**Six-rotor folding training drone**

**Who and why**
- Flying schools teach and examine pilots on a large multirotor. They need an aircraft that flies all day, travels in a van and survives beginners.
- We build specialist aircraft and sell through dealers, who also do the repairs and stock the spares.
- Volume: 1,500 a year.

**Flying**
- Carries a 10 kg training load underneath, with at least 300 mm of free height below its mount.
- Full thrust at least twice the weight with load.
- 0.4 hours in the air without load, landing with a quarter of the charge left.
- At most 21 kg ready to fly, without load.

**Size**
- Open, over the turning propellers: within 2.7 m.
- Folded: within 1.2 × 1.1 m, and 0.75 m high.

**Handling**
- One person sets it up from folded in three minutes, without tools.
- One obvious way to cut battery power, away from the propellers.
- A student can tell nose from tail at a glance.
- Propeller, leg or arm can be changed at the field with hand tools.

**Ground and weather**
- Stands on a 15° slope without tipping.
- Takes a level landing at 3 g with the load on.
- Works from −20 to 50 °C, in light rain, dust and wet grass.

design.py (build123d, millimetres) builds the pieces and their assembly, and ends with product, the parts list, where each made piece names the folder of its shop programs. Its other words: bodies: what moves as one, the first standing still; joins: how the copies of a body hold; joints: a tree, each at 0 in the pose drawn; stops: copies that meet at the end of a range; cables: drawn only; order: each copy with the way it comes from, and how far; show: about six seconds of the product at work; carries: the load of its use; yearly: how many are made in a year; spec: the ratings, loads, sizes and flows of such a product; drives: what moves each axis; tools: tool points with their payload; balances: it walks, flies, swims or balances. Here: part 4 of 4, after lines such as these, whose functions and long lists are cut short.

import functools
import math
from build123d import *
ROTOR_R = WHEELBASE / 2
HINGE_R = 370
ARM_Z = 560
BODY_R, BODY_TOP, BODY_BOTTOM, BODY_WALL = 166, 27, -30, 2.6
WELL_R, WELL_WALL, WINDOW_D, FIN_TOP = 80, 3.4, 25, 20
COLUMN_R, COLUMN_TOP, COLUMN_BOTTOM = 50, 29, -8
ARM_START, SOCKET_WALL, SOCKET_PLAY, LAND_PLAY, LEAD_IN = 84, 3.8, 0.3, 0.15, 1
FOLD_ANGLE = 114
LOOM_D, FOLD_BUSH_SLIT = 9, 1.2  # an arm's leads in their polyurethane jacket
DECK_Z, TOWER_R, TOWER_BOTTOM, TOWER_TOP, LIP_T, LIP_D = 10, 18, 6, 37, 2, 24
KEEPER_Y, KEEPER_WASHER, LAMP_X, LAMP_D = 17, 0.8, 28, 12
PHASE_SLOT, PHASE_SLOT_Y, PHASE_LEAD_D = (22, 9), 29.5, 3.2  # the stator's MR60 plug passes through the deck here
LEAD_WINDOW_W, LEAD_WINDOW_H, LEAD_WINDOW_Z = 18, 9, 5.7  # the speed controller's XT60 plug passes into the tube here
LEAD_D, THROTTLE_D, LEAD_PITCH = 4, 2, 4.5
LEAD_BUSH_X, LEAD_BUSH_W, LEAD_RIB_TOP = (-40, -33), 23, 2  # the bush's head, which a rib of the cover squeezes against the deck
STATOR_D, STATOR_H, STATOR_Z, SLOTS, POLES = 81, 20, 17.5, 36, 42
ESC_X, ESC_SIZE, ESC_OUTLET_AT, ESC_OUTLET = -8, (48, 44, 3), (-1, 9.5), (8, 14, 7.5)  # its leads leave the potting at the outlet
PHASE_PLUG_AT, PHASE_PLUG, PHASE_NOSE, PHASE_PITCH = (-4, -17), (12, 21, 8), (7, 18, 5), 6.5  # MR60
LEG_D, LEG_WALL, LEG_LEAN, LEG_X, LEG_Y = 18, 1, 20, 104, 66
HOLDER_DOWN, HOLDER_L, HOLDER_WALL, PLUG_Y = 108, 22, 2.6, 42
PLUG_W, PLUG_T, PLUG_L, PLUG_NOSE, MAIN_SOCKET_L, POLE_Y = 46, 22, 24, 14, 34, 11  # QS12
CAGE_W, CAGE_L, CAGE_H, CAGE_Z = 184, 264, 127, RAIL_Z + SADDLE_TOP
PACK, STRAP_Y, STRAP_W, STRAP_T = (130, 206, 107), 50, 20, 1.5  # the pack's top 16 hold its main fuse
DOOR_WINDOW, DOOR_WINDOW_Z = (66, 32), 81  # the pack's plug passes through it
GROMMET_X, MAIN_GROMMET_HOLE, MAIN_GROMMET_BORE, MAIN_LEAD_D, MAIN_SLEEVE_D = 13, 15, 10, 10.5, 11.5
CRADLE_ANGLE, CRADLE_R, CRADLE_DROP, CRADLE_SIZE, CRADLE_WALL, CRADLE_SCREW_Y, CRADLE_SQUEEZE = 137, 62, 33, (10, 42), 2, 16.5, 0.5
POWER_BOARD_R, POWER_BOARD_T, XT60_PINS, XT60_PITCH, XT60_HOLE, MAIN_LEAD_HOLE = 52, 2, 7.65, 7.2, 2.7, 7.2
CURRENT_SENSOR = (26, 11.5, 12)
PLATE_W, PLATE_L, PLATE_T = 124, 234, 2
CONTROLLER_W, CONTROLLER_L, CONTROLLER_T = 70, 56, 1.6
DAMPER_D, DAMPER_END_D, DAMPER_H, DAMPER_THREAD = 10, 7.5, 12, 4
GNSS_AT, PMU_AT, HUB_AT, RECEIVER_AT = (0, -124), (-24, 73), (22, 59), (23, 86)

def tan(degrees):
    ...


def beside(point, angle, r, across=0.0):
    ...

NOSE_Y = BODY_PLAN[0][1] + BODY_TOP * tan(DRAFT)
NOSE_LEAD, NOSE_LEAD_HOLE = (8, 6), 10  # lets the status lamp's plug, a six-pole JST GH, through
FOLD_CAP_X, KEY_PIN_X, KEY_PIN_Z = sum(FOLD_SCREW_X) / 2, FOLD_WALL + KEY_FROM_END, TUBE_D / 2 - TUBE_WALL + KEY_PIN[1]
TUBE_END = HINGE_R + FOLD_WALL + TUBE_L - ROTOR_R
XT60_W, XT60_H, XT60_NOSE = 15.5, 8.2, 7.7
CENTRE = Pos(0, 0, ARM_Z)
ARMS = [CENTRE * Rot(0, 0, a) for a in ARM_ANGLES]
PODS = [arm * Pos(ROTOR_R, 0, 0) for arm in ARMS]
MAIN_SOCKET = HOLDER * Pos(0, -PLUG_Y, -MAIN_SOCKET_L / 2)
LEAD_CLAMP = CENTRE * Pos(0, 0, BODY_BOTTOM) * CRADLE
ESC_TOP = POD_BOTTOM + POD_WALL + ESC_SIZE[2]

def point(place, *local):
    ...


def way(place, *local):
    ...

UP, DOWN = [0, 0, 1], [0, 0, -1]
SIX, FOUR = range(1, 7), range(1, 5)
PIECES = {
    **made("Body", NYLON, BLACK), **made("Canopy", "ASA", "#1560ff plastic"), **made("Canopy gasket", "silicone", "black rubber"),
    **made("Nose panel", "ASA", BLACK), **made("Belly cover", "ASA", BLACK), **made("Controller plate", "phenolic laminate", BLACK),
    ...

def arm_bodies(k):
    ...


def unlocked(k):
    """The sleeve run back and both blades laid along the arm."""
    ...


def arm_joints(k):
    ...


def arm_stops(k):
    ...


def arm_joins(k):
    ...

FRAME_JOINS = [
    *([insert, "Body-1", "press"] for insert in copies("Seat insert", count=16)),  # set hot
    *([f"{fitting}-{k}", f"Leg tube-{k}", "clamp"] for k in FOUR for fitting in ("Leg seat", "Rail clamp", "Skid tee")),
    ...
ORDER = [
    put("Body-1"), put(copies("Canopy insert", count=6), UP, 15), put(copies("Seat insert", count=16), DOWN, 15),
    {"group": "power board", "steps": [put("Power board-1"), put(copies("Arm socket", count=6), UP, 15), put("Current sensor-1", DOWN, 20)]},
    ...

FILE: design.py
def cable(d, colour, *stations):
    """stations: (body, place, point, direction), point and direction as the place sees them."""
    return {"d": d, "finish": f"{colour} rubber", "through": [[body, point(place, *at), way(place, *heading)] for body, place, at, heading in stations]}


def frame(place, *stations):
    return [("frame", place, at, heading) for at, heading in stations]


def bent(corners, radius):
    """Stations along straight runs that are joined by bends of one radius."""
    corners = [Vector(corner) for corner in corners]
    runs = [(b - a).normalized() for a, b in zip(corners, corners[1:])]
    stations = [(corners[0], runs[0])]
    for corner, before, after in zip(corners[1:], runs, runs[1:]):
        back = radius * tan(before.get_angle(after) / 2)
        stations += [(corner - before * back, before), (corner + after * back, after)]
    return [(tuple(at), tuple(heading)) for at, heading in (*stations, (corners[-1], runs[-1]))]


# An arm's leads are twisted, which cancels their field at the compass, and jacketed. They pass beside the root spacers. In the tube's smooth bore the loom
# is heat-set to a coil and held stretched between fold bush and lead bush: it pays out 75, the full fold takes 56, and it draws that back by itself
LAY, COIL_R, LOOM_SIDE = 85, 10, 8.5
OUT, RISE, FALL = (1, 0, 0), (0, 0, 1), (0, 0, -1)
DECK = COLUMN_TOP + PLATE_T
SOCKET_Z = DECK + DAMPER_H + CONTROLLER_T + 4  # the top of the flight controller's sockets
THROTTLE_SOCKETS = [(-18, -22), (18, -22), (30, 0), (18, 22), (-18, 22), (-30, 0)]


def in_loom(r, offset, angle):
    """Where a lead lies at r from the aircraft's centre, if at the tube's pins it is `offset` from the loom's middle toward `angle`."""
    def ramp(start, end):
        return (1 - math.cos(math.pi * min(max((r - start) / (end - start), 0), 1))) / 2

    twist, tube_end = 360 * (r - HINGE_R - KEY_PIN_X) / LAY, ROTOR_R + TUBE_END
    lift = ramp(tube_end - LAY, tube_end)
    middle = beside((LOOM_SIDE * (1 - ramp(BODY_R, HINGE_R - LAY)), LEAD_WINDOW_Z * lift), twist, COIL_R * ramp(HINGE_R, HINGE_R + 0.85 * LAY) * (1 - lift))
    return Vector(r, *beside(middle, twist + angle, offset))


def arm_cables(k):
    arm, pod, body = ARMS[k - 1], PODS[k - 1], f"arm {k}"
    plug_z, pod_z = COLUMN_BOTTOM + XT60_H / 2, ESC_TOP + PHASE_PLUG[2] / 2

    def along(offset, angle):
        radii = [HINGE_R + KEY_PIN_X + LAY * n / 4 for n in range(-15, 16) if n != -2]
        return [("frame" if r < HINGE_R else body, arm, tuple(in_loom(r, offset, angle)), tuple(in_loom(r + 1, offset, angle) - in_loom(r - 1, offset, angle))) for r in radii]

    def in_pod(*stations):
        return [(body, pod, at, heading) for at, heading in stations]

    def to_outlet(side):
        """Through the bush, and on with slack enough to swing the cover open."""
        y = side * LEAD_PITCH
        return in_pod(*(((x, y, LEAD_WINDOW_Z), OUT) for x in (TUBE_END - 1.5, LEAD_BUSH_X[1])), ((ESC_OUTLET_AT[0], ESC_OUTLET_AT[1] + y, pod_z), OUT))

    def from_plug(side):
        """The twist begins right at the plug."""
        return frame(arm, ((POWER_BOARD_R + 16, side * XT60_PITCH / 2, plug_z), OUT), ((ARM_START, LOOM_SIDE / 2, plug_z / 2 + side * LEAD_PITCH / 2), (1, 0.3 - 0.25 * side, 0.15)))

    power = [cable(LEAD_D, colour, *from_plug(side), *along(2, 90 * side), *to_outlet(side)) for colour, side in (("red", 1), ("black", -1))]
    x, y = THROTTLE_SOCKETS[k - 1]
    drop = (math.copysign(53, x), 0) if y == 0 else (1.15 * x, math.copysign(39, y))
    signal = cable(THROTTLE_D, "white", *frame(CENTRE, ((x, y, SOCKET_Z), RISE), (((x + drop[0]) / 2, (y + drop[1]) / 2, SOCKET_Z + 9), (drop[0] - x, drop[1] - y, 0)), ((*drop, COLUMN_TOP + 1), FALL)),
                   *frame(arm, ((WELL_R - 6, 5, 7), OUT)), *along(2.7, 0), *to_outlet(0))
    # The phases go half round the pod to their plug, so that the cover can be lowered and the plug pulled.
    phases = []
    for n in (-1, 0, 1):
        root, x, y = (n * PHASE_PITCH, PHASE_SLOT_Y), 28 + 3.3 * n, PHASE_PLUG_AT[1] - n * PHASE_PITCH
        clear = (*beside(root, -30, 12), pod_z)
        loop = [clear, (x, root[1] - (x - root[0]) * tan(30), pod_z), (x, y, pod_z), (PHASE_PLUG_AT[0] + PHASE_PLUG[0], y, pod_z)]
        phases.append(cable(PHASE_LEAD_D, "black", *in_pod(*bent([(*root, STATOR_Z - 2.5), (*root, pod_z), clear], 10)[:-1], *bent(loop, 15 + 4 * n)[1:])))
    lamp = cable(1.5, "white", *in_pod(*(((x, 0, ESC_TOP - 1.6), OUT) for x in (ESC_X + ESC_SIZE[0] / 2, LAMP_X - LAMP_D / 2))))
    return [*power, signal, cable(LOOM_D, "black", *along(0, 0)[6:-2]), *phases, lamp]


def supply_cables():
    cables, radius = [], 3 * MAIN_LEAD_D + 0.5
    for colour, side in (("red", 1), ("black", -1)):
        # From the power board through the clamp to the main socket on the leg. The two leads lie together, which keeps their field off the compass,
        # and where they pass over the cage's lid each wears a braided sleeve.
        x, socket, along_leg = -side * GROMMET_X, Vector(point(MAIN_SOCKET, 0, side * POLE_Y, MAIN_SOCKET_L)), Vector(way(MAIN_SOCKET, 0, 0, 1))
        before, after = (Vector(point(LEAD_CLAMP, run, side * MAIN_SLEEVE_D / 2, 0)) for run in (-CRADLE_SIZE[0], 5 * CRADLE_SIZE[0]))
        corners = [(x, 0, ARM_Z + COLUMN_BOTTOM - POWER_BOARD_T), (x, 0, before.Z), before, after, socket + along_leg * (after.Z - socket.Z) / along_leg.Z, socket]
        run = frame(Pos(), *bent(corners, radius))
        cables += [cable(MAIN_LEAD_D, colour, *run), {**cable(MAIN_SLEEVE_D, "black", *run[3:-2]), "finish": "black fabric"}]
        # The pack's own lead, through the door and round behind the cage to its plug; the red one runs outside the black.
        outer, z = max(side, 0) * (MAIN_LEAD_D + 2), CAGE_Z + DOOR_WINDOW_Z
        plug, behind = Vector(point(MAIN_SOCKET, 0, side * POLE_Y, -PLUG_L)), LEG_Y + PLUG_Y + POLE_Y + 2 * radius + 2 + outer
        knee = plug - along_leg * (radius + 1 + outer)
        corners = [(side * POLE_Y, PACK[1] / 2, z), (side * POLE_Y, behind, z), (knee.X, behind, knee.Z), knee, plug]
        cables.append(cable(MAIN_LEAD_D, colour, *frame(Pos(), *bent(corners, radius))))
    return cables


def patch(d, colour, start, end, height):
    """A lead between two sockets that face upward on the controller plate."""
    middle = ((start[0] + end[0]) / 2, (start[1] + end[1]) / 2, height)
    return cable(d, colour, *frame(CENTRE, (start, RISE), (middle, (end[0] - start[0], end[1] - start[1], 0)), (end, FALL)))


NOSE_DROP = (40, -151)  # the status lamp's lead goes down beside the plate's tongue
POWER_SOCKET, CAN_SOCKET, RADIO_SOCKET, NOSE_SOCKET, CURRENT_SOCKET, AUX_PADS = (-6, 22), (6, 22), (30, 11.5), (30, -11.5), (-30, -11), (-3, 14)
# Rails:
#   44.4 V (50.4 V full): one 12S 22 Ah pack whose cells give 550 A and whose fuse bears 400 A; 80 A in loaded hover, 330 A for seconds. Two 25 mm2 leads (13 A/mm2 at that peak) run through
#     the one anti-spark plug on the leg, which is the isolator, to the power board. The 400 A fuse in the pack blows only at a short, since
#     it stops all six motors; each speed controller limits its own current, and the flight controller the sum, by the Hall sensor round the plus lead.
#   Motors 1 to 6: 55 A peak each, from their own XT60 by the two 12 AWG flying leads of the potted 80 A speed controller in the pod, and by an MR60 and three
#     14 AWG leads to the stator. The controller also feeds the pod's lamp at 12 V, and takes its throttle from the flight controller by the white lead, whose output there
#     bears the full pack voltage. No brakes, no encoders.
#   5 V 3 A: the power unit, from the power board through a 2 A fuse; for the flight controller, and from its sockets the current sensor, the radio receiver
#     (S.BUS and telemetry), the status lamp with the service port (CAN and USB), and through the CAN hub the satellite receiver.
#   3.3 V: the flight controller's own regulator, for its processor, sensors and log memory. The radio disarms the motors; there is no stop button.
CABLES = [
    *supply_cables(), *(lead for k in SIX for lead in arm_cables(k)),
    *(cable(2, colour, *frame(CENTRE, ((x, AUX_PADS[1], COLUMN_BOTTOM), RISE), ((x - 14, 37, COLUMN_TOP - 3), RISE), ((x - 14, 37, DECK - 1), RISE), ((x - 16, PMU_AT[1] - 25, DECK + 10), (0, 1, 0))))
      for colour, x in (("red", AUX_PADS[0]), ("black", -AUX_PADS[0]))),
    cable(2, "black", *frame(CENTRE, *bent([(-GROMMET_X - CURRENT_SENSOR[0] / 2, 0, -16), (-57, -14, -16), (-57, -14, 10), (-53, -9, 24), (-53, -9, SOCKET_Z + 9),
                                            (*CURRENT_SOCKET, SOCKET_Z + 9), (*CURRENT_SOCKET, SOCKET_Z)], 7))),
    patch(3, "black", (PMU_AT[0] + 8, PMU_AT[1] - 14, DECK + 14), (*POWER_SOCKET, SOCKET_Z), 68),
    patch(3, "black", (HUB_AT[0] - 10, HUB_AT[1], DECK + 9), (*CAN_SOCKET, SOCKET_Z), 68),
    patch(3, "black", (RECEIVER_AT[0] + 12, RECEIVER_AT[1], DECK + 13), (*RADIO_SOCKET, SOCKET_Z), 71),
    patch(3, "black", (HUB_AT[0] - 2, HUB_AT[1], DECK + 9), (GNSS_AT[0], GNSS_AT[1] + 20, DECK + 14), 76),
    cable(3, "black", *frame(CENTRE, *bent([(*NOSE_SOCKET, SOCKET_Z), (*NOSE_SOCKET, SOCKET_Z + 13), (*NOSE_DROP, DECK + 7), (*NOSE_DROP, NOSE_LEAD[1] + 7), (NOSE_LEAD[0], NOSE_DROP[1], NOSE_LEAD[1]),
                                            (NOSE_LEAD[0], NOSE_Y - 0.6, NOSE_LEAD[1])], 9.5))),
]


def every(joint, value):
    return {joint.format(k): value for k in SIX}


SHOW = [
    {"move": every("rotor {}", 1080), "seconds": 2.4, "steady": True},
    {"move": {name: value for k in SIX for name, value in unlocked(k).items()}, "seconds": 0.8},
    {"move": every("fold {}", FOLD_ANGLE), "seconds": 1.2},
    {"move": every("fold {}", 0), "seconds": 1.2},
    {"move": {name: 0 for k in SIX for name in unlocked(k)}, "seconds": 0.8},
    {"move": every("rotor {}", 1800), "seconds": 1.2, "steady": True},
]

product = {
    "name": "Folding hexacopter training drone",
    "yearly": 1500,
    "pieces": PIECES,
    "bodies": {"frame": ["Body-1"], **{name: held for k in SIX for name, held in arm_bodies(k).items()}},
    "joins": [*FRAME_JOINS, *(join for k in SIX for join in arm_joins(k))],
    "joints": [joint for k in SIX for joint in arm_joints(k)],
    "stops": [stop for k in SIX for stop in arm_stops(k)],
    # A propeller gives 14 kg at 3840 rpm for 4.9 N m, and 5.5 kg in loaded hover for 1.9 N m.
    "drives": [{"joint": f"rotor {k}", "by": [f"Motor stator-{k}", f"Motor rotor-{k}"], "rated": 2.2, "peak": 5, "speed": 3840 * 6, "brake": False} for k in SIX],
    # The rated load hangs under the cage on the four load nuts; its point is midway between them.
    "tools": [{"on": "Cage tray-1", "at": [0, 0, CAGE_Z], "payload_kg": 10}],
    "balances": True,
    "carries": [{"on": ["Cage tray-1"], "newtons": 98}],
    "cables": CABLES,
    "order": ORDER,
    "show": SHOW,
    "spec": {"grams": 18800, "volts": 44.4, "watts": 1700, "run_hours": 0.4, "celsius": [-20, 50], "rpm": 2450, "use": "outdoor",
             "loads": [{"on": "Pod base-3", "newtons": 137, "way": UP, "at": point(PODS[2], 0, 0, TOWER_TOP)}]},
}
